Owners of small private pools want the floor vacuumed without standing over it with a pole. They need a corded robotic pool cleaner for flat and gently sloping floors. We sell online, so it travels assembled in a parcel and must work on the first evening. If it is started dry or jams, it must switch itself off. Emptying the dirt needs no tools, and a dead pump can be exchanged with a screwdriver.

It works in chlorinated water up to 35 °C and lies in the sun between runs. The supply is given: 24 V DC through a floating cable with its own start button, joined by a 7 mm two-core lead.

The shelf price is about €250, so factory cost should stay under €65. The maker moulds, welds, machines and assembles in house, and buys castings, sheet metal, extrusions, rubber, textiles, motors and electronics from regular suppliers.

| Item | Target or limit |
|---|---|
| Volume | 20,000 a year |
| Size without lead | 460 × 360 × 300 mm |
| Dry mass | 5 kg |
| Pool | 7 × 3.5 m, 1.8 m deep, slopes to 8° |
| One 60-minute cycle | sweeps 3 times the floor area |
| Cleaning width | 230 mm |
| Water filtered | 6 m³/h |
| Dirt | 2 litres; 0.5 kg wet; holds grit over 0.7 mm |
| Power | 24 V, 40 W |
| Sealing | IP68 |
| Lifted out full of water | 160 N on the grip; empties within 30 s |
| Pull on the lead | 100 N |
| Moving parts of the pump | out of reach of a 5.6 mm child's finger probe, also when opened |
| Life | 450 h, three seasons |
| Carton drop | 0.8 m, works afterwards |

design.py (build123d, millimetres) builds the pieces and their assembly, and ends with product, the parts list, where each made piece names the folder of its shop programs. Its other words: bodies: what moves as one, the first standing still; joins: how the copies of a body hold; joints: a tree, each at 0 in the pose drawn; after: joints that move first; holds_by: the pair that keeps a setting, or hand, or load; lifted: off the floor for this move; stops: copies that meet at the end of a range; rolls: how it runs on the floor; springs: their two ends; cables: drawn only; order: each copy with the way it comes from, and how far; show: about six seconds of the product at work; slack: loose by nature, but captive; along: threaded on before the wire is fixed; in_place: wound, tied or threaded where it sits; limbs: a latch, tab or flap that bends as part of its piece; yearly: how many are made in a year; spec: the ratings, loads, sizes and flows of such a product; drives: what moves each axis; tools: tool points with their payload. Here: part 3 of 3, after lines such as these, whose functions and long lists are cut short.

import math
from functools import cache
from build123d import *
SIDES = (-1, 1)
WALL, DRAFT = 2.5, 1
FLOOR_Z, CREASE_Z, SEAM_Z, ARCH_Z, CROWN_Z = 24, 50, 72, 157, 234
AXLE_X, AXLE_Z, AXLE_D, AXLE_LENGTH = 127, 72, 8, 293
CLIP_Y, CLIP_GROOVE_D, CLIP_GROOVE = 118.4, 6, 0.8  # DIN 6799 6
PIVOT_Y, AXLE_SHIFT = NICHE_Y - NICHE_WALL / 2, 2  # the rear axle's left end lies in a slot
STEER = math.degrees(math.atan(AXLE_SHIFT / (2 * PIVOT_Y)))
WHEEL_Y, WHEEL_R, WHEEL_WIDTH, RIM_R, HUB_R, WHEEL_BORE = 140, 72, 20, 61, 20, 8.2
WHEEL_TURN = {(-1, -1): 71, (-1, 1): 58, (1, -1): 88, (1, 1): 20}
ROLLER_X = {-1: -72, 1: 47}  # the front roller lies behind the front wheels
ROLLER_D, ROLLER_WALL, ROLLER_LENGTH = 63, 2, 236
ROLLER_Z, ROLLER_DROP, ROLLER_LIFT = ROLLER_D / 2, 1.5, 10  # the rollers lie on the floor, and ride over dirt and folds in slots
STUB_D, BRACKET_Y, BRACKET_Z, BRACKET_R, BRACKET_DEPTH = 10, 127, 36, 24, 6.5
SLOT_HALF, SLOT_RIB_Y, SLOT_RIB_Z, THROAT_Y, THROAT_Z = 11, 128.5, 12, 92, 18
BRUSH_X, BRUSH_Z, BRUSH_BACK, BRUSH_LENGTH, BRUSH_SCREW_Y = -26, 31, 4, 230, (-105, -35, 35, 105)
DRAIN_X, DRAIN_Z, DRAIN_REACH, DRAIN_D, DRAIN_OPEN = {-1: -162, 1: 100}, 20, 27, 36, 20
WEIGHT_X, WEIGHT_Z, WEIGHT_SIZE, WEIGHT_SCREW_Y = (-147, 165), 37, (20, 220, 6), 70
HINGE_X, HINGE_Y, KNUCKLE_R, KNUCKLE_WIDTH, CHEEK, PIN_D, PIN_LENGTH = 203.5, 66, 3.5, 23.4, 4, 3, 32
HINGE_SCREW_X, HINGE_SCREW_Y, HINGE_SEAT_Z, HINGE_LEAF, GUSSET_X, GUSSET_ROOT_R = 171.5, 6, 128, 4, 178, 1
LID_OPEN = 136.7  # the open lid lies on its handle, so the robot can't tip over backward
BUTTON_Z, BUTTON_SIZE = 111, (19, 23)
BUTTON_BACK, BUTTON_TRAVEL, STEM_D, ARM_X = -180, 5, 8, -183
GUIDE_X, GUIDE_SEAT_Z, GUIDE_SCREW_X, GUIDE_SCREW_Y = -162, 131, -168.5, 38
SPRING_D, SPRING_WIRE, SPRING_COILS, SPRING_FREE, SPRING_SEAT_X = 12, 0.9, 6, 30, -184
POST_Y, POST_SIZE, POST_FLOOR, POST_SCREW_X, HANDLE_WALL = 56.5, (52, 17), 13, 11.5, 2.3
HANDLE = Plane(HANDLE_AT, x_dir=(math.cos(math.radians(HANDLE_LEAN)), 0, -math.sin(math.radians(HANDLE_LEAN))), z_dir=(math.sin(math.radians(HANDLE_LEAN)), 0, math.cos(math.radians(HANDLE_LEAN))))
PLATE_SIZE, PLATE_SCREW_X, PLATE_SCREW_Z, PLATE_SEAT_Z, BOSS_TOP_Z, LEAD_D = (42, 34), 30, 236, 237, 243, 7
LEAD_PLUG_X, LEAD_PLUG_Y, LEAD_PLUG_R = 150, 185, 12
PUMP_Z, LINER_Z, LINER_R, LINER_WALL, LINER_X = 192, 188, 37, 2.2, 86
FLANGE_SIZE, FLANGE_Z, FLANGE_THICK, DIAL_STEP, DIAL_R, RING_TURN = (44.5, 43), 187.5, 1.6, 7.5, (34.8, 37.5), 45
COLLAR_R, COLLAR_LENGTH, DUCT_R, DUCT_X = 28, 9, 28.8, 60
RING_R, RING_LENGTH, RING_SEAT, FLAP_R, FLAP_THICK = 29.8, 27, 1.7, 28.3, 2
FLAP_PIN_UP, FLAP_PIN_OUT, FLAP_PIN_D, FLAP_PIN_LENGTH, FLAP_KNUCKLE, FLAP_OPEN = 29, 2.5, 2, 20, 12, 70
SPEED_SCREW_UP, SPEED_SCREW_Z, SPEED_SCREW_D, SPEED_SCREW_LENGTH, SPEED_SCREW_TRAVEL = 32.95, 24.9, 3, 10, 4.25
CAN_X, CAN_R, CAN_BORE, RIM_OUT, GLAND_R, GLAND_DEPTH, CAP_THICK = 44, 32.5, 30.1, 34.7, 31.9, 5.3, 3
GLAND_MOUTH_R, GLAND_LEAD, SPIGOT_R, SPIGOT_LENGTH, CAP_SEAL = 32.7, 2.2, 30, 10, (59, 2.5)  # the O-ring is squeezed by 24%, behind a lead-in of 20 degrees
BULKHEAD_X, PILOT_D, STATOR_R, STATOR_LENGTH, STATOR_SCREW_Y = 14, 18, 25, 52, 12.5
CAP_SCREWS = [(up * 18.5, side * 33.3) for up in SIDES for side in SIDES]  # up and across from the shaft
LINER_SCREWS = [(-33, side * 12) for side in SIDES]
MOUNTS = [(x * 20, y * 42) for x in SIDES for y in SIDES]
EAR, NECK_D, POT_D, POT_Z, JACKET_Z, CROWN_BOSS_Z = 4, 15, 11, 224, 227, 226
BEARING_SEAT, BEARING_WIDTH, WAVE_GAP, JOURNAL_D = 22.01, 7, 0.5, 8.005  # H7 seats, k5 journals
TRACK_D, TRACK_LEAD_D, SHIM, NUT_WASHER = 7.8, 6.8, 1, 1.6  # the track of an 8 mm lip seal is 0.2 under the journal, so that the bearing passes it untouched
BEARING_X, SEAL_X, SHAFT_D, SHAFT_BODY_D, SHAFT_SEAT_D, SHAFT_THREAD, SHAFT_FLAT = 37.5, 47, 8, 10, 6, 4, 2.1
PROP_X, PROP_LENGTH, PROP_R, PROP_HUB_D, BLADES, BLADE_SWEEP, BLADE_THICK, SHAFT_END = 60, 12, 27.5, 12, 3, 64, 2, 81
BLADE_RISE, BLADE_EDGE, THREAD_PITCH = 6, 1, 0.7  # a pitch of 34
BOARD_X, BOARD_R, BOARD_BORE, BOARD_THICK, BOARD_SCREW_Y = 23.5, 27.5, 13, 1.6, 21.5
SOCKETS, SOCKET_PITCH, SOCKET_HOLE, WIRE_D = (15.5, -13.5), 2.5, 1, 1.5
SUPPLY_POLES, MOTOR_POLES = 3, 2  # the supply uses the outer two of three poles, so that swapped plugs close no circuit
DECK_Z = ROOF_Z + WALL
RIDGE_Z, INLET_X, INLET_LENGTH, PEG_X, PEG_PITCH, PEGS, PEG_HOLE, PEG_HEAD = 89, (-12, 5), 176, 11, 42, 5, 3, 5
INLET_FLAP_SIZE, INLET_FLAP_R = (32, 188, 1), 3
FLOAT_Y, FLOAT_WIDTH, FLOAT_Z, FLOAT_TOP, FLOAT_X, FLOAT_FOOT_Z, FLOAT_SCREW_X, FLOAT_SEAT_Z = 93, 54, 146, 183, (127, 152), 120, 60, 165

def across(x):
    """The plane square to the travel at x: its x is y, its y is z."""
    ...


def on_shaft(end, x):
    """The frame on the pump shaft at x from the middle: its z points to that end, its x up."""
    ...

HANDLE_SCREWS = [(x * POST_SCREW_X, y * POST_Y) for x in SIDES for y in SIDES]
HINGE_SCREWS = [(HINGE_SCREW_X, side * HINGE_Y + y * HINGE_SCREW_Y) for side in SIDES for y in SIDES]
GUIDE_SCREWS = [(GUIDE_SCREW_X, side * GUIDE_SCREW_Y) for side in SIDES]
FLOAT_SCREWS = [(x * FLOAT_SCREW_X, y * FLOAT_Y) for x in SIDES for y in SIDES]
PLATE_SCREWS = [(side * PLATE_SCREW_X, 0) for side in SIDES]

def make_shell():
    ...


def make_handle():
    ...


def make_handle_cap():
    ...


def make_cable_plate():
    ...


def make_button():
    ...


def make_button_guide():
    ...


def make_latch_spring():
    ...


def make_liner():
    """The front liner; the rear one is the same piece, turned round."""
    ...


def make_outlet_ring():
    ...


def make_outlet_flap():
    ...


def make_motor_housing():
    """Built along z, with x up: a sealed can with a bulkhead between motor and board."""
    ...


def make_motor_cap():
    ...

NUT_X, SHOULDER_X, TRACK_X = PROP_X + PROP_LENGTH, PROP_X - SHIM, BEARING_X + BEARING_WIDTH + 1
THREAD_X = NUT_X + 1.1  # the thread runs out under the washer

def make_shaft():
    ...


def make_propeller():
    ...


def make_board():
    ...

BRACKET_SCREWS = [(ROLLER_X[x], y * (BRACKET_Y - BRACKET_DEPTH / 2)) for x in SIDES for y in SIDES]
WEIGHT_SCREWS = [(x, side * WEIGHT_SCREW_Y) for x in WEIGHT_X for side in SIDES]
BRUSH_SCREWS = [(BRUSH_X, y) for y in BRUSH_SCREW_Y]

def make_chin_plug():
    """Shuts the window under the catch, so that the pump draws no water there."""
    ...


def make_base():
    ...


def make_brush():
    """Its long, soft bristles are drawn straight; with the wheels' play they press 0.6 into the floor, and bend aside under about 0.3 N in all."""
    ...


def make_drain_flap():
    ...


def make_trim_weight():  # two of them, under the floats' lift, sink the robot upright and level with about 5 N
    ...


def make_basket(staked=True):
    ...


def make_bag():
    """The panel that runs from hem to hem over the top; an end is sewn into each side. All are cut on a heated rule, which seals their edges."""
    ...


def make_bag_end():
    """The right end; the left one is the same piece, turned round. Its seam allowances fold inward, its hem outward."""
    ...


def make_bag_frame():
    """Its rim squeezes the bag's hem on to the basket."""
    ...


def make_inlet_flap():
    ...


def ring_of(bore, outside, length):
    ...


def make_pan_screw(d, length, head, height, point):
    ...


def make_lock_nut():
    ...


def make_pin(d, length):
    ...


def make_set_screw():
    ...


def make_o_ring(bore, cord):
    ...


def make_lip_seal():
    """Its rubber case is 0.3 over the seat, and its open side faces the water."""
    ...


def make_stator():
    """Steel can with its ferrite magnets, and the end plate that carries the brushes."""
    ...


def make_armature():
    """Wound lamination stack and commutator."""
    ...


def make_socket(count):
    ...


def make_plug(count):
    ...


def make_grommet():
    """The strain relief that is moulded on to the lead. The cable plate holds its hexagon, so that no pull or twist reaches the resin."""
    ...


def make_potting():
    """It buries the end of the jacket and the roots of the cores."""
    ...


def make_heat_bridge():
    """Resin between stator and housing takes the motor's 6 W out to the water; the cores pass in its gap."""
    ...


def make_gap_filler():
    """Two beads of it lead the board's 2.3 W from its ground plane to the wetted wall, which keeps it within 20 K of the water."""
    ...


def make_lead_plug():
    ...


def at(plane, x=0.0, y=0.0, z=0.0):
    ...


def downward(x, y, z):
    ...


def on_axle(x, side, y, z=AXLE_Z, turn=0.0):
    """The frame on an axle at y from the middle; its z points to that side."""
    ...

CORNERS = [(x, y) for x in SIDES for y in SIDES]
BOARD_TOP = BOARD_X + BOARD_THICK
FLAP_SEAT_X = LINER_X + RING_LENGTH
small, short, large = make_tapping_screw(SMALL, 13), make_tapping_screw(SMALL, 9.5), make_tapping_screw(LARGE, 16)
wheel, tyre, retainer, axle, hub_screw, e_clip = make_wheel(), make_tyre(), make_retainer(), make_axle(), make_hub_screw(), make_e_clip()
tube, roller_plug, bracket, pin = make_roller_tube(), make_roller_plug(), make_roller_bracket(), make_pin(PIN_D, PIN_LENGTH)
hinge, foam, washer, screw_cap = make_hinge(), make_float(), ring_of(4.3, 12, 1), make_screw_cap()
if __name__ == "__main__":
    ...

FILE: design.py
    liner, ring, flap, flap_pin, ring_seal = make_liner(), make_outlet_ring(), make_outlet_flap(), make_pin(FLAP_PIN_D, FLAP_PIN_LENGTH), make_o_ring(55.5, 2.5)
    cap, cap_seal, lip_seal, outer_race, inner_race = make_motor_cap(), make_o_ring(*CAP_SEAL), make_lip_seal(), ring_of(12.5, 22, BEARING_WIDTH), ring_of(SHAFT_D, 12.5, BEARING_WIDTH)
    propeller, nut, nut_washer, stator_screw = make_propeller(), make_lock_nut(), ring_of(4.3, 12, NUT_WASHER), make_pan_screw(3, 8, 5.6, 2.4, 0.36)
    weight, wave_washer, speed_screw = make_trim_weight(), ring_of(15.8, 21.8, WAVE_GAP), make_set_screw()
    drain_flap, bag_end, shim, filler = make_drain_flap(), make_bag_end(), ring_of(SHAFT_SEAT_D, 12, SHIM), make_gap_filler()
    here, middle = Location(), on_shaft(1, 0)
    assembly = Compound(children=[
        here * make_base(),  # Base-1
        here * make_chin_plug(),  # Chin plug-1
        Location((BRUSH_X, 0, BRUSH_Z)) * make_brush(),  # Brush-1
        *[downward(x, y, BRUSH_Z - BRUSH_BACK) * small for x, y in BRUSH_SCREWS],  # Brush screw
        *[on_axle(ROLLER_X[x], 1, 0, ROLLER_Z) * tube for x in SIDES],  # Roller tube
        *[on_axle(ROLLER_X[x], y, ROLLER_LENGTH / 2, ROLLER_Z) * roller_plug for x, y in CORNERS],  # Roller plug
        *[Plane((ROLLER_X[x], y * BRACKET_Y, BRACKET_Z), x_dir=(y, 0, 0), z_dir=(0, -y, 0)).location * bracket for x, y in CORNERS],  # Roller bracket
        *[Location((x, y, DECK_Z)) * small for x, y in BRACKET_SCREWS],  # Bracket screw
        *[Location((DRAIN_X[end], 0, DRAIN_Z), (0, DRAIN_OPEN, 0)) * drain_flap for end in SIDES],  # Drain flap
        *[on_axle(DRAIN_X[end], 1, -PIN_LENGTH / 2, DRAIN_Z) * pin for end in SIDES],  # Drain pin
        *[Location((x, 0, WEIGHT_Z)) * weight for x in WEIGHT_X],  # Trim weight
        *[Location((x, y, WEIGHT_Z + WEIGHT_SIZE[2])) * large for x, y in WEIGHT_SCREWS],  # Weight screw
        *[on_axle(x * AXLE_X, 1, 0) * axle for x in SIDES],  # Axle
        *[on_axle(x * AXLE_X, y, CLIP_Y + 0.05, turn=-90) * e_clip for x, y in CORNERS],  # E-clip
        *[on_axle(x * AXLE_X, y, WHEEL_Y, turn=WHEEL_TURN[x, y]) * wheel for x, y in CORNERS],  # Wheel
        *[on_axle(x * AXLE_X, y, WHEEL_Y, turn=WHEEL_TURN[x, y]) * tyre for x, y in CORNERS],  # Tyre
        *[on_axle(x * AXLE_X, y, AXLE_LENGTH / 2) * retainer for x, y in CORNERS],  # Retainer
        *[on_axle(x * AXLE_X, y, AXLE_LENGTH / 2 + 2) * hub_screw for x, y in CORNERS],  # Hub screw
        here * make_basket(),  # Basket-1
        Location((0, 0, RIDGE_Z)) * make_inlet_flap(),  # Inlet flap-1
        here * make_bag(),  # Filter bag-1
        *[Location((0, 0, 0), (0, 0, turn)) * bag_end for turn in (0, 180)],  # Bag end
        here * make_bag_frame(),  # Bag frame-1
        here * make_shell(),  # Shell-1
        HANDLE.location * make_handle(),  # Handle-1
        HANDLE.location * make_handle_cap(),  # Handle cap-1
        *[HANDLE.location * downward(x, y, POST_FLOOR - WALL) * large for x, y in HANDLE_SCREWS],  # Handle screw
        *[Location((HINGE_X, side * HINGE_Y, SEAM_Z)) * hinge for side in SIDES],  # Hinge
        *[downward(x, y, HINGE_SEAT_Z - HINGE_LEAF) * large for x, y in HINGE_SCREWS],  # Hinge screw
        *[on_axle(HINGE_X, side, HINGE_Y - PIN_LENGTH / 2, SEAM_Z) * pin for side in SIDES],  # Hinge pin
        here * make_button(),  # Button-1
        across(SPRING_SEAT_X).location * Location((0, BUTTON_Z)) * make_latch_spring(),  # Latch spring-1
        here * make_button_guide(),  # Button guide-1
        *[downward(x, y, GUIDE_SEAT_Z - 2.8) * small for x, y in GUIDE_SCREWS],  # Guide screw
        *[Location((0, side * FLOAT_Y, 0)) * foam for side in SIDES],  # Float
        *[downward(x, y, FLOAT_SEAT_Z) * washer for x, y in FLOAT_SCREWS],  # Float washer
        *[downward(x, y, FLOAT_SEAT_Z - 1) * large for x, y in FLOAT_SCREWS],  # Float screw
        here * make_cable_plate(),  # Cable plate-1
        *[Location((x, y, PLATE_SCREW_Z)) * short for x, y in PLATE_SCREWS],  # Plate screw
        *[Location((x, y, PLATE_SEAT_Z)) * screw_cap for x, y in PLATE_SCREWS],  # Screw cap
        Location((0, 0, CROWN_Z)) * make_grommet(),  # Grommet-1
        Location((0, 0, POT_Z)) * make_potting(),  # Potting-1
        Plane((LEAD_PLUG_X, LEAD_PLUG_Y, LEAD_PLUG_R), x_dir=(0, 0, 1), z_dir=(-1, 0, 0)).location * make_lead_plug(),  # Lead plug-1
        middle.location * make_motor_housing(),  # Motor housing-1
        *[downward(x, y, PUMP_Z) * large for x, y in MOUNTS],  # Mount screw
        at(middle, z=BULKHEAD_X) * make_stator(),  # Stator-1
        *[at(middle, 0, side * STATOR_SCREW_Y, BULKHEAD_X + WALL) * stator_screw for side in SIDES],  # Stator screw
        middle.location * make_heat_bridge(),  # Heat bridge-1
        middle.location * make_shaft(),  # Shaft-1
        middle.location * make_armature(),  # Armature-1
        at(middle, z=BOARD_X) * make_board(),  # Board-1
        *[at(middle, 0, side * BOARD_SCREW_Y, BOARD_TOP) * short for side in SIDES],  # Board screw
        *[middle.location * Location((0, 0, 0), (0, 0, turn)) * filler for turn in (0, 180)],  # Gap filler
        at(middle, SOCKETS[0], 0, BOARD_TOP) * make_socket(SUPPLY_POLES),  # Supply socket-1
        at(middle, SOCKETS[0], 0, BOARD_TOP) * make_plug(SUPPLY_POLES),  # Supply plug-1
        at(middle, SOCKETS[1], 0, BOARD_TOP) * make_socket(MOTOR_POLES),  # Socket-1
        at(middle, SOCKETS[1], 0, BOARD_TOP) * make_plug(MOTOR_POLES),  # Plug-1

        *[on_shaft(end, CAN_X).location * cap for end in SIDES],  # Motor cap
        *[on_shaft(end, CAN_X - (GLAND_LEAD + GLAND_DEPTH) / 2).location * cap_seal for end in SIDES],  # Cap O-ring
        *[on_shaft(end, BEARING_X).location * outer_race for end in SIDES],  # Bearing outer ring
        *[on_shaft(end, BEARING_X).location * inner_race for end in SIDES],  # Bearing inner ring
        *[on_shaft(end, BEARING_X + BEARING_WIDTH).location * wave_washer for end in SIDES],  # Wave washer
        *[on_shaft(end, SEAL_X).location * lip_seal for end in SIDES],  # Lip seal
        *[at(on_shaft(end, CAN_X + CAP_THICK), x, y) * small for end in SIDES for x, y in CAP_SCREWS],  # Cap screw
        *[on_shaft(end, SHOULDER_X).location * shim for end in SIDES],  # Propeller shim
        *[on_shaft(end, PROP_X).location * propeller for end in SIDES],  # Propeller
        *[on_shaft(end, NUT_X).location * nut_washer for end in SIDES],  # Propeller washer
        *[on_shaft(end, NUT_X + NUT_WASHER).location * nut for end in SIDES],  # Propeller nut
        *[Location((0, 0, 0), (0, 0, turn)) * liner for turn in (0, 180)],  # Outlet liner
        *[at(on_shaft(end, DUCT_X + WALL), x, y) * small for end in SIDES for x, y in LINER_SCREWS],  # Liner screw
        *[on_shaft(end, LINER_X).location * ring for end in SIDES],  # Outlet ring
        *[on_shaft(end, LINER_X + RING_SEAT / 2).location * ring_seal for end in SIDES],  # Friction ring
        *[at(on_shaft(end, LINER_X), SPEED_SCREW_UP, 0, SPEED_SCREW_Z) * speed_screw for end in SIDES],  # Speed screw
        *[on_shaft(end, FLAP_SEAT_X).location * flap for end in SIDES],  # Outlet flap
        *[on_axle(end * (FLAP_SEAT_X + FLAP_PIN_OUT), 1, -FLAP_PIN_LENGTH / 2, PUMP_Z + FLAP_PIN_UP) * flap_pin for end in SIDES],  # Flap pin
    ])


def made(folder, material, finish, **more):
    return {"folder": folder, "material": material, "finish": finish, **more}


def copies(name, *numbers):
    return [f"{name}-{n}" for n in numbers]


def step(names, way, travel, **more):
    return {"put": names, "from": list(way), "travel": travel, **more}


WHITE, GREY, DARK, BLACK, PALE = "#f4f5f7 plastic", "#58595b plastic", "#48494c plastic", "#1c1c1e plastic", "#dcdcda plastic"
UP, DOWN = (0, 0, 1), (0, 0, -1)
ENDS = [(1, "front", -1), (2, "rear", 1)]
WHEELS = [(n + 1, f"{'front' if x < 0 else 'rear'} {'left' if y < 0 else 'right'} wheel", x, y) for n, (x, y) in enumerate(CORNERS)]
FOUR = (1, 2, 3, 4)
SOCKET_COPIES, PLUG_COPIES = ["Supply socket-1", "Socket-1"], ["Supply plug-1", "Plug-1"]


def wire(*points):
    """A 0.34 mm2 core through points and ways that are given in the motor's frame: up, across, along the shaft."""
    frame = on_shaft(1, 0)
    return [["lid", list(frame.from_local_coords(point)), [way[2], -way[1], way[0]]] for point, way in points]


def core(side):
    y, pole, plug = side * SOCKET_PITCH / 2, side * SOCKET_PITCH, BOARD_TOP + 9.5
    return wire(((JACKET_Z - PUMP_Z, y, 0), (-1, 0, 0)), ((30.4, y, 0), (-1, 0, 0)), ((25.9, y, 4.5), (0, 0, 1)), ((26.3, y, BULKHEAD_X), (0, 0, 1)), ((26, pole, plug), (0, 0, 1)),
                ((SOCKETS[0] + 5.2, pole, plug + 5.2), (-1, 0, 0)), ((SOCKETS[0], pole, plug), (0, 0, -1)))


def motor_wire(side):
    y, plug = side * SOCKET_PITCH / 2, BOARD_TOP + 9.5
    return wire(((-23.5, y, BULKHEAD_X), (0, 0, 1)), ((-24.5, y, BOARD_X), (0, 0, 1)), ((-25.5, y, plug), (0, 0, 1)), ((SOCKETS[1] - 5, y, plug + 5), (1, 0, 0)), ((SOCKETS[1], y, plug), (0, 0, -1)))


product = {
    "name": "Jet-driven robotic pool cleaner",
    "yearly": 20000,
    "pieces": {
        "Shell": made("shell", "ASA", WHITE), "Base": made("base", "ASA", WHITE),
        "Handle": made("handle", "ASA", DARK), "Handle cap": made("handle_cap", "ASA", GREY),
        "Cable plate": made("cable_plate", "ASA", PALE), "Screw cap": made("screw_cap", "TPE", PALE),
        "Button": made("button", "acetal (POM)", "#ebe9e4 plastic"), "Button guide": made("button_guide", "ASA", WHITE),
        "Latch spring": made("latch_spring", "stainless steel 304", "stainless steel"), "Hinge": made("hinge", "PBT-GF30", WHITE),
        "Float": made("float", "foam", "#e8e8e0 plastic"),
        "Outlet liner": made("liner", "ASA", GREY), "Outlet ring": made("outlet_ring", "acetal (POM)", GREY), "Outlet flap": made("outlet_flap", "acetal (POM)", "#6e6f70 plastic"),
        "Motor housing": made("motor_housing", "PBT-GF30", BLACK), "Motor cap": made("motor_cap", "PBT-GF30", BLACK), "Propeller": made("propeller", "PP-GF30", BLACK),
        "Shaft": made("shaft", "stainless steel 316", "stainless steel", threads=[{"male": True, "d": SHAFT_THREAD, "pitch": THREAD_PITCH, "from": [0, 0, end * SHAFT_END], "to": [0, 0, end * THREAD_X]} for end in SIDES]),
        "Board": made("board", "FR4", "green"),
        "Wheel": made("wheel", "PP", DARK), "Tyre": made("tyre", "TPE", "#5f6062 plastic"), "Retainer": made("retainer", "acetal (POM)", BLACK),
        "Axle": made("axle", "stainless steel 316", "stainless steel"),
        "Roller tube": made("roller_tube", "PVC", BLACK), "Roller plug": made("roller_plug", "PVC", BLACK), "Roller bracket": made("roller_bracket", "acetal (POM)", BLACK),
        "Brush": made("brush", "TPE", BLACK), "Chin plug": made("chin_plug", "TPE", PALE), "Drain flap": made("drain_flap", "PP", BLACK), "Trim weight": made("trim_weight", "stainless steel 316", "stainless steel"),
        "Basket": made("basket", "PP", GREY, set=True), "Bag frame": made("bag_frame", "PP", GREY),
        "Filter bag": made("bag", "fabric", "white fabric"), "Bag end": made("bag_end", "fabric", "white fabric"),  # polyester mesh, 0.59 opening
        "Inlet flap": made("inlet_flap", "rubber EPDM", "black rubber"),
        **{name: {"bought": "TAPPING 2.9x13", "finish": "stainless steel"} for name in ("Brush screw", "Bracket screw", "Guide screw", "Cap screw", "Liner screw")},
        **{name: {"bought": "TAPPING 2.9x9.5", "finish": "stainless steel"} for name in ("Plate screw", "Board screw")},
        **{name: {"bought": "TAPPING 3.5x16", "finish": "stainless steel"} for name in ("Weight screw", "Handle screw", "Hinge screw", "Float screw", "Mount screw")},
        # All wetted fasteners are A4. Hub, stator and speed screws have a nylon locking patch, which is not drawn
        "Hub screw": {"bought": "ISO7380 M5x10", "finish": "blackened stainless steel"}, "Stator screw": {"bought": "ISO7045 M3x8"},
        "E-clip": {"bought": "DIN6799 6", "finish": "stainless steel"}, "Propeller nut": {"bought": "ISO10511 M4", "finish": "stainless steel"},
        "Propeller washer": {"bought": "thick washer DIN 7349, 4.3 x 12 x 1.6, A4", "material": "stainless steel 316", "finish": "stainless steel"},
        "Propeller shim": {"bought": "shim ring DIN 988, 6 x 12 x 1, A4", "material": "stainless steel 316", "finish": "stainless steel"},
        "Float washer": {"bought": "large washer ISO 7093, 4.3 x 12 x 1, A4", "material": "stainless steel 316", "finish": "stainless steel"},
        **{name: {"bought": f"hinge pin {d} x {length}, knurled at one end, A4", "material": "stainless steel 316", "finish": "stainless steel"}
           for name, d, length in (("Hinge pin", PIN_D, PIN_LENGTH), ("Drain pin", PIN_D, PIN_LENGTH), ("Flap pin", FLAP_PIN_D, FLAP_PIN_LENGTH))},
        "Bearing outer ring": {"bought": "BEARING 608"}, "Bearing inner ring": {"bought": "BEARING 608"},
        "Cap O-ring": {"bought": "ORING 59x2.5", "material": "rubber NBR"},
        "Friction ring": {"bought": "closed-cell EPDM sponge cord ring 55.5 x 2.5", "material": "foam", "finish": "black rubber"},  # squeezed by a third: about 0.4 N m
        "Speed screw": {"bought": "ISO4026 M3x10", "finish": "stainless steel"},
        "Wave washer": {"bought": "bearing preload wave washer 15.8 x 21.8 x 0.2, free height 1.2", "material": "spring steel", "finish": "steel", "grams": 0.3},  # drawn flat at its fitted height
        "Lip seal": {"bought": "twin-lip shaft seal 8 x 19 x 7, NBR, stainless spring", "material": "rubber NBR", "finish": "black rubber", "grams": 3},
        "Stator": {"bought": "frameless brushed DC motor 24 V 40 W 2800 rpm, 50 x 54", "material": "steel", "finish": "zinc steel", "grams": 380,
                   "threads": [{"male": False, "d": 3, "pitch": 0.5, "from": [0, side * STATOR_SCREW_Y, 0], "to": [0, side * STATOR_SCREW_Y, -7]} for side in SIDES]},
        "Armature": {"bought": "frameless brushed DC motor 24 V 40 W 2800 rpm, 50 x 54", "material": "steel", "finish": "copper", "grams": 165},
        "Supply socket": {"bought": "JST B3B-XH-A keyed header, 3 poles, 3 A", "material": "PA6", "finish": "white plastic", "grams": 0.4},
        "Supply plug": {"bought": "JST XHP-3 keyed plug, 3 poles, 3 A", "material": "PA6", "finish": "white plastic", "grams": 0.4},
        "Socket": {"bought": "JST B2B-XH-A keyed header, 2 poles, 3 A", "material": "PA6", "finish": "white plastic", "grams": 0.3},
        "Plug": {"bought": "JST XHP-2 keyed plug, 2 poles, 3 A", "material": "PA6", "finish": "white plastic", "grams": 0.3},
        "Grommet": {"bought": "strain relief with a 13 mm hexagon, moulded on the 7 mm lead", "material": "rubber EPDM", "finish": "#77787a rubber", "grams": 1},
        "Heat bridge": {"bought": "heat-conducting epoxy potting resin, thixotropic, 1.2 W/mK", "material": "epoxy resin", "finish": BLACK, "grams": 60},
        "Gap filler": {"bought": "heat-conducting two-part polyurethane resin, cures soft, silicone-free, thixotropic, 2 W/mK", "material": "polyurethane rubber", "finish": "#8fa3b8 rubber", "grams": 14},  # it shares its air with the commutator
        "Lead plug": {"bought": "rewireable keyed plug with coupling nut, 2 poles, 5 A, IP68", "material": "PA6", "finish": BLACK, "grams": 25},
        "Potting": {"bought": "epoxy potting resin", "material": "epoxy resin", "finish": BLACK, "grams": 1},
    },
    "bodies": {
        "frame": ["Base-1"],
        "lid": ["Shell-1", "Handle-1", "Handle cap-1", "Button guide-1", "Latch spring-1", "Cable plate-1", "Grommet-1", "Potting-1", "Motor housing-1", "Stator-1", "Heat bridge-1", "Board-1", *copies("Cap screw", *range(1, 9)),
                *SOCKET_COPIES, *PLUG_COPIES,
                *[copy for name in ("Handle screw", "Hinge screw", "Float washer", "Float screw", "Mount screw", "Liner screw") for copy in copies(name, *FOUR)],
                *[copy for name in ("Hinge", "Guide screw", "Float", "Plate screw", "Screw cap", "Stator screw", "Board screw", "Gap filler", "Motor cap", "Cap O-ring", "Bearing outer ring", "Wave washer", "Lip seal", "Outlet liner")
                  for copy in copies(name, 1, 2)]],
        "button": ["Button-1"],
        "rotor": ["Shaft-1", "Armature-1", *[copy for name in ("Bearing inner ring", "Propeller shim", "Propeller", "Propeller washer", "Propeller nut") for copy in copies(name, 1, 2)]],
        **{f"{name} outlet": [f"Outlet ring-{n}", f"Friction ring-{n}", f"Flap pin-{n}"] for n, name, _ in ENDS},
        **{f"{name} speed screw": [f"Speed screw-{n}"] for n, name, _ in ENDS},
        **{f"{name} flap": [f"Outlet flap-{n}"] for n, name, _ in ENDS},
        **{f"{name} roller": [f"Roller tube-{n}", *copies("Roller plug", 2 * n - 1, 2 * n)] for n, name, _ in ENDS},
        **{name: [f"Wheel-{n}", f"Tyre-{n}"] for n, name, *_ in WHEELS},
        "rear axle": ["Axle-2", *[copy for name in ("E-clip", "Retainer", "Hub screw") for copy in copies(name, 3, 4)]],
        **{f"{name} drain": [f"Drain flap-{n}"] for n, name, _ in ENDS},
    },
    "joins": [  # the ridge that melts in the handle's ultrasonic weld is not drawn
        ["Handle cap-1", "Handle-1", "weld"], ["Armature-1", "Shaft-1", "press"], ["Potting-1", "Motor housing-1", "glue"], ["Heat bridge-1", "Motor housing-1", "glue"], ["Chin plug-1", "Base-1", "press"],
        ["Basket-1", "Inlet flap-1", "stake"], ["Bag frame-1", "Basket-1", "snap"], ["Basket-1", "Base-1", "snap"],
        *[[f"{a}-{n}", f"{b}-{n}", "press"] for n in (1, 2) for a, b in (("Lip seal", "Motor cap"), ("Flap pin", "Outlet ring"))],
        *[[plug, socket, "press"] for plug, socket in zip(PLUG_COPIES, SOCKET_COPIES)], *[[socket, "Board-1", "solder"] for socket in SOCKET_COPIES],
        *[[f"{a}-{n}", b, how] for n in (1, 2) for a, b, how in (("Bearing inner ring", "Shaft-1", "press"), ("Screw cap", "Cable plate-1", "press"), ("Hinge pin", "Base-1", "press"), ("Float", "Shell-1", "press"))],
        *[[f"{a}-{n}", b, how] for n in (1, 2) for a, b, how in (("Drain pin", "Base-1", "press"), ("Bag end", "Filter bag-1", "sew"), ("Gap filler", "Motor housing-1", "glue"))],
        *[[f"Tyre-{n}", f"Wheel-{n}", "press"] for n in FOUR], *[[f"Roller plug-{n}", f"Roller tube-{(n + 1) // 2}", "glue"] for n in FOUR],
        *[[f"Outlet ring-{n}", f"Outlet liner-{n}", "snap"] for n in (1, 2)],
    ],
    "joints": [
        # The wheels' drag throws the rear axle's left end to the trailing end of its slot at each reversal, so every run bends away from the one before, by about 13 degrees in 7 m.
        {"name": "rear axle", "type": "hinge", "on": "frame", "moves": "rear axle", "at": [AXLE_X, PIVOT_Y, AXLE_Z], "axis": [0, 0, 1], "range": [-STEER, STEER], "slack": True},
        *[{"name": name, "type": "hinge", "on": "rear axle" if x > 0 else "frame", "moves": name, "at": [x * AXLE_X, y * WHEEL_Y, AXLE_Z], "axis": [0, 1, 0]} for _, name, x, y in WHEELS],
        *[{"name": f"{name} roller", "type": "turn-slide", "on": "frame", "moves": f"{name} roller", "at": [ROLLER_X[end], 0, ROLLER_Z], "axis": [0, 0, 1], "about": [0, 1, 0],
           "range": {"slide": [-ROLLER_DROP, ROLLER_LIFT]}, "holds_by": "load", "lifted": True} for _, name, end in ENDS],
        *[{"name": f"{name} drain", "type": "hinge", "on": "frame", "moves": f"{name} drain", "at": [DRAIN_X[end], 0, DRAIN_Z], "axis": [0, 1, 0], "range": [-DRAIN_OPEN, 0], "holds_by": "load"}
          for _, name, end in ENDS],  # they hang open in air, and float shut in water
        {"name": "lid", "type": "hinge", "on": "frame", "moves": "lid", "at": [HINGE_X, 0, SEAM_Z], "axis": [0, 1, 0], "range": [0, LID_OPEN], "after": {"button": BUTTON_TRAVEL}, "holds_by": "hand"},
        {"name": "button", "type": "slide", "on": "lid", "moves": "button", "at": [BUTTON_BACK, 0, BUTTON_Z], "axis": [1, 0, 0], "range": [0, BUTTON_TRAVEL]},
        {"name": "pump", "type": "hinge", "on": "lid", "moves": "rotor", "at": [0, 0, PUMP_Z], "axis": [1, 0, 0]},
        *[{"name": f"{name} outlet", "type": "hinge", "on": "lid", "moves": f"{name} outlet", "at": [end * LINER_X, 0, PUMP_Z], "axis": [end, 0, 0], "range": [-RING_TURN, RING_TURN],
           "holds_by": [f"Friction ring-{n}", f"Outlet liner-{n}"]} for n, name, end in ENDS],
        *[{"name": f"{name} flap", "type": "hinge", "on": f"{name} outlet", "moves": f"{name} flap", "at": [end * (FLAP_SEAT_X + FLAP_PIN_OUT), 0, PUMP_Z + FLAP_PIN_UP], "axis": [0, -end, 0],
           "range": [0, FLAP_OPEN], "holds_by": "load"} for _, name, end in ENDS],
        # Turned out toward the heel, it stops the flap between 70 and 27 degrees: the jet leans, and the robot slows from about 0.16 to 0.10 m/s.
        *[{"name": f"{name} speed", "type": "screw", "on": f"{name} outlet", "moves": f"{name} speed screw", "at": [end * (LINER_X + SPEED_SCREW_Z), 0, PUMP_Z + SPEED_SCREW_UP], "axis": [end, 0, 0],
           "pitch": 0.5, "range": [0, 360 * SPEED_SCREW_TRAVEL / 0.5]} for _, name, end in ENDS],
    ],
    "stops": [
        {"joint": "lid", "at": 0, "between": ["Shell-1", "Base-1"]}, {"joint": "lid", "at": LID_OPEN, "between": ["Hinge-1", "Base-1"]},
        {"joint": "button", "at": 0, "between": ["Button-1", "Shell-1"]}, {"joint": "button", "at": BUTTON_TRAVEL, "between": ["Button-1", "Button guide-1"]},
        *[{"joint": f"{name} roller.slide", "at": height, "between": [f"Roller plug-{2 * n}", f"Roller bracket-{2 * n}"]} for n, name, _ in ENDS for height in (-ROLLER_DROP, ROLLER_LIFT)],
        *[{"joint": f"{name} drain", "at": angle, "between": [f"Drain flap-{n}", "Base-1"]} for n, name, _ in ENDS for angle in (-DRAIN_OPEN, 0)],
        *[{"joint": f"{name} outlet", "at": side * RING_TURN, "between": [f"Outlet ring-{n}", f"Outlet liner-{n}"]} for n, name, _ in ENDS for side in SIDES],
        *[{"joint": f"{name} flap", "at": angle, "between": [f"Outlet flap-{n}", f"Outlet ring-{n}"]} for n, name, _ in ENDS for angle in (0, FLAP_OPEN)],
    ],
    "limbs": [{"name": "inlet flap", "of": "Inlet flap-1", "box": [[-INLET_FLAP_SIZE[0], -INLET_FLAP_SIZE[1], -1], [INLET_X[1] + 2, INLET_FLAP_SIZE[1], 2]], "at": [INLET_X[1] + 2, 0, RIDGE_Z + 1], "axis": [0, 1, 0], "range": [0, 50]}],
    "springs": [{"copy": "Latch spring-1", "from": ["button", [SPRING_SEAT_X, 0, BUTTON_Z]], "to": ["lid", [GUIDE_X, 0, BUTTON_Z]]}],
    "rolls": {"along": [1, 0, 0], "wheels": [[name, f"Tyre-{n}"] for n, name, *_ in WHEELS] + [[f"{name} roller.turn", f"Roller tube-{n}"] for n, name, _ in ENDS]},
    "drives": [{"joint": "pump", "by": ["Stator-1", "Armature-1"], "rated": 0.09, "peak": 0.18, "speed": 2800 * 6, "brake": False}],  # 0.066 N m/A at 1.4 and 2.8 A, direct
    # The propellers take about 0.082 N m with the seals, so the motor runs at 2700 rpm and 1.25 A, and pumps 7 m3/h.
    # The lapped seam, the hinges and the air vents have no seals: about 10% of the pumped water enters there with a clean bag.
    "tools": [{"on": "Base-1", "at": [0, 0, SLOT_RIB_Z], "payload_kg": 0.5}],  # the suction slot, and a bag of wet debris
    # Rail 1: 24 V DC, 1.7 A at most in running (2.8 A peak), from the transformer on the bank, through the swivel float with its start button, the lead plug and the lead, to the three-pole supply socket.
    #   Transformer and float are control units of their own; their switch is the stop, and cuts this rail. They are left out, with the swivel
    # Rail 2: 5 V, 10 mA, from the board's regulator, for the microcontroller that times the cycle and the reversals.
    # Pump motor: H-bridge DRV8870 (3.6 A peak, limited to 2.8 A) behind a 3 A fuse, through the two-pole socket and two wires to the brushes.
    # Sensor: a shunt on the board, read by the microcontroller, finds a jam or dry running. There is no brake, encoder or fan.
    "cables": [
        {"d": LEAD_D, "finish": "#d4d4d2 rubber", "through": [["lid", [0, 0, JACKET_Z], [0, 0, 1]], ["lid", [0, 0, BOSS_TOP_Z], [0, 0, 1]], ["lid", [26, 4, 267], [1, 0.3, 0]], ["lid", [88, 24, 239], [1, 0.3, -0.5]],
                                                              ["lid", [160, 62, 184], [1, 0.7, -0.8]], ["frame", [205, 165, 60], [0, 0.4, -1]],
                                                              ["frame", [LEAD_PLUG_X, LEAD_PLUG_Y, LEAD_PLUG_R], [-1, 0, 0]]]},
        *[{"d": WIRE_D, "finish": colour, "through": way(side)} for way in (core, motor_wire) for side, colour in zip(SIDES, ("red plastic", "black plastic"))],
    ],
    "order": [
        {"put": ["Shell-1"]},
        {"group": "handle", "steps": [{"put": ["Handle-1"]}, step(["Handle cap-1"], HANDLE.z_dir, 20)]},
        step(["@handle"], UP, 40), step(copies("Handle screw", *FOUR), -HANDLE.z_dir, 40),
        {"put": ["Button-1"], "path": [[40, 0, 0], [0, 0, -90]]},
        {"put": ["Latch spring-1"], "path": [[45, 0, 0], [0, 0, -70]]},
        {"put": ["Button guide-1"], "path": [[32, 0, 0], [0, 0, -80]]}, step(copies("Guide screw", 1, 2), DOWN, 80),
        step(copies("Hinge", 1, 2), DOWN, 70), step(copies("Hinge screw", *FOUR), DOWN, 80),
        {"group": "rotor", "steps": [{"put": ["Shaft-1"]}, step(["Armature-1"], (-1, 0, 0), 100)]},
        {"group": "board", "steps": [{"put": ["Board-1"]}, step(SOCKET_COPIES, (1, 0, 0), 15)]},
        *[{"group": f"{name} cap", "steps": [{"put": [f"Motor cap-{n}"]}, step([f"Wave washer-{n}"], (-end, 0, 0), 15), step([f"Lip seal-{n}"], (end, 0, 0), 20),
                                             step([f"Cap O-ring-{n}"], (-end, 0, 0), 15)]} for n, name, end in ENDS],
        {"group": "motor block", "steps": [
            {"put": ["Motor housing-1"]}, step(["Stator-1"], (-1, 0, 0), 70), step(copies("Stator screw", 1, 2), (1, 0, 0), 45), {"put": ["Heat bridge-1"], "in_place": "poured"},
            step(["@board"], (1, 0, 0), 35), step(copies("Board screw", 1, 2), (1, 0, 0), 35), {"put": copies("Gap filler", 1, 2), "in_place": "poured"},
            step(PLUG_COPIES, (1, 0, 0), 25), {"put": ["Potting-1"], "in_place": "poured"}, step(["Grommet-1"], UP, 30), step(["@rotor"], (-1, 0, 0), 135),
            *[move for n, name, end in ENDS for move in (step([f"Bearing outer ring-{n}", f"Bearing inner ring-{n}"], (end, 0, 0), 50), step([f"@{name} cap"], (end, 0, 0), 50),
                                                         step(copies("Cap screw", *range(4 * n - 3, 4 * n + 1)), (end, 0, 0), 20),
                                                         *[step([f"{piece}-{n}"], (end, 0, 0), 30) for piece in ("Propeller shim", "Propeller", "Propeller washer", "Propeller nut")])]]},
        step(["@motor block"], DOWN, 180), step(copies("Mount screw", *FOUR), DOWN, 140),
        *[{"group": f"{name} outlet", "steps": [{"put": [f"Outlet ring-{n}"]}, step([f"Friction ring-{n}"], (-end, 0, 0), 20), step([f"Speed screw-{n}"], (end, 0, 0), 20),
                                                step([f"Outlet flap-{n}"], (end, 0, 0), 20), step([f"Flap pin-{n}"], (0, 1, 0), 45)]}
          for n, name, end in ENDS],
        *[{"group": f"{name} liner", "steps": [{"put": [f"Outlet liner-{n}"]}, step([f"@{name} outlet"], (end, 0, 0), 130)]} for n, name, end in ENDS],
        *[move for n, name, end in ENDS for move in (step([f"@{name} liner"], (end, 0, 0), 150), step(copies("Liner screw", 2 * n - 1, 2 * n), (end, 0, 0), 160))],  # the screws pass the rings, which stay in when the pump is exchanged
        step(["Cable plate-1"], UP, 40), step(copies("Plate screw", 1, 2), UP, 20), step(copies("Screw cap", 1, 2), UP, 15),
        step(copies("Float", 1, 2), DOWN, 120), step(copies("Float washer", *FOUR), DOWN, 100), step(copies("Float screw", *FOUR), DOWN, 110),
        *[{"group": f"{name} roller", "steps": [{"put": [f"Roller tube-{n}"]}, *[step([f"{piece}-{2 * n - (side < 0)}"], (0, side, 0), 25) for piece in ("Roller plug", "Roller bracket") for side in SIDES]]} for n, name, _ in ENDS],
        *[{"group": name, "steps": [{"put": [f"Wheel-{n}"]}, step([f"Tyre-{n}"], (0, y, 0), 30)]} for n, name, _, y in WHEELS],
        {"group": "bag", "steps": [{"put": ["Filter bag-1"]}, *[step([f"Bag end-{n}"], (0, -side, 0), 20) for n, _, side in ENDS]]},
        {"group": "filter", "steps": [{"put": ["Basket-1"]}, step(["Inlet flap-1"], UP, 30), step(["@bag"], UP, 30), step(["Bag frame-1"], UP, 70)]},
        {"group": "chassis", "steps": [
            {"put": ["Base-1"]}, step(["Chin plug-1"], DOWN, 20), step(["Brush-1"], DOWN, 35), step(copies("Brush screw", *FOUR), DOWN, 45),
            *[step([f"@{name} roller"], DOWN, 80) for _, name, _ in ENDS], step(copies("Bracket screw", *FOUR), UP, 110),
            step(copies("Drain flap", 1, 2), DOWN, 20), step(copies("Drain pin", 1, 2), (0, 1, 0), 160), step(copies("Trim weight", 1, 2), UP, 130), step(copies("Weight screw", *FOUR), UP, 130),
            step(copies("Axle", 1, 2), (0, 1, 0), 300), step(copies("E-clip", *FOUR), UP, 100),
            *[step([f"{piece}"], (0, y, 0), 30) for n, name, _, y in WHEELS for piece in (f"@{name}", f"Retainer-{n}", f"Hub screw-{n}")], step(["@filter"], UP, 110)]},
        step(["@chassis"], DOWN, 120, aside={"Button-1": [BUTTON_TRAVEL, 0, 0]}),
        *[step([f"Hinge pin-{n}"], (0, side, 0), 120) for n, _, side in ENDS],
        step(["Lead plug-1"], (-1, 0, 0), 30),
    ],
    "show": [
        {"move": {"front outlet": 30, "rear outlet": -20, "front drain": -DRAIN_OPEN, "rear drain": -DRAIN_OPEN}, "seconds": 0.6},
        {"move": {"pump": -360, "rear flap": FLAP_OPEN, "inlet flap": 50, "rear axle": STEER}, "seconds": 0.4},
        {"move": {"pump": -2520, "roll": -220}, "seconds": 1.6, "steady": True},
        {"move": {"pump": -2160, "rear flap": 0, "front flap": FLAP_OPEN, "rear axle": -STEER}, "seconds": 0.4},
        {"move": {"pump": 0, "roll": 0}, "seconds": 1.6, "steady": True},
        {"move": {"front flap": 0, "inlet flap": 0, "front drain": 0, "rear drain": 0, "rear axle": 0, "button": BUTTON_TRAVEL}, "seconds": 0.4},
        {"move": {"lid": LID_OPEN}, "seconds": 1.2},
    ],
    "spec": {"size": [410, 320, 260], "grams": 4400, "volts": 24, "watts": 40, "ip": 68,
             "loads": [{"on": "Handle-1", "newtons": 160, "way": [0, 0, 1]}, {"on": "Cable plate-1", "newtons": 100, "way": [0, 0, 1]}]},  # lifted out full of water; the cord's pull test
}
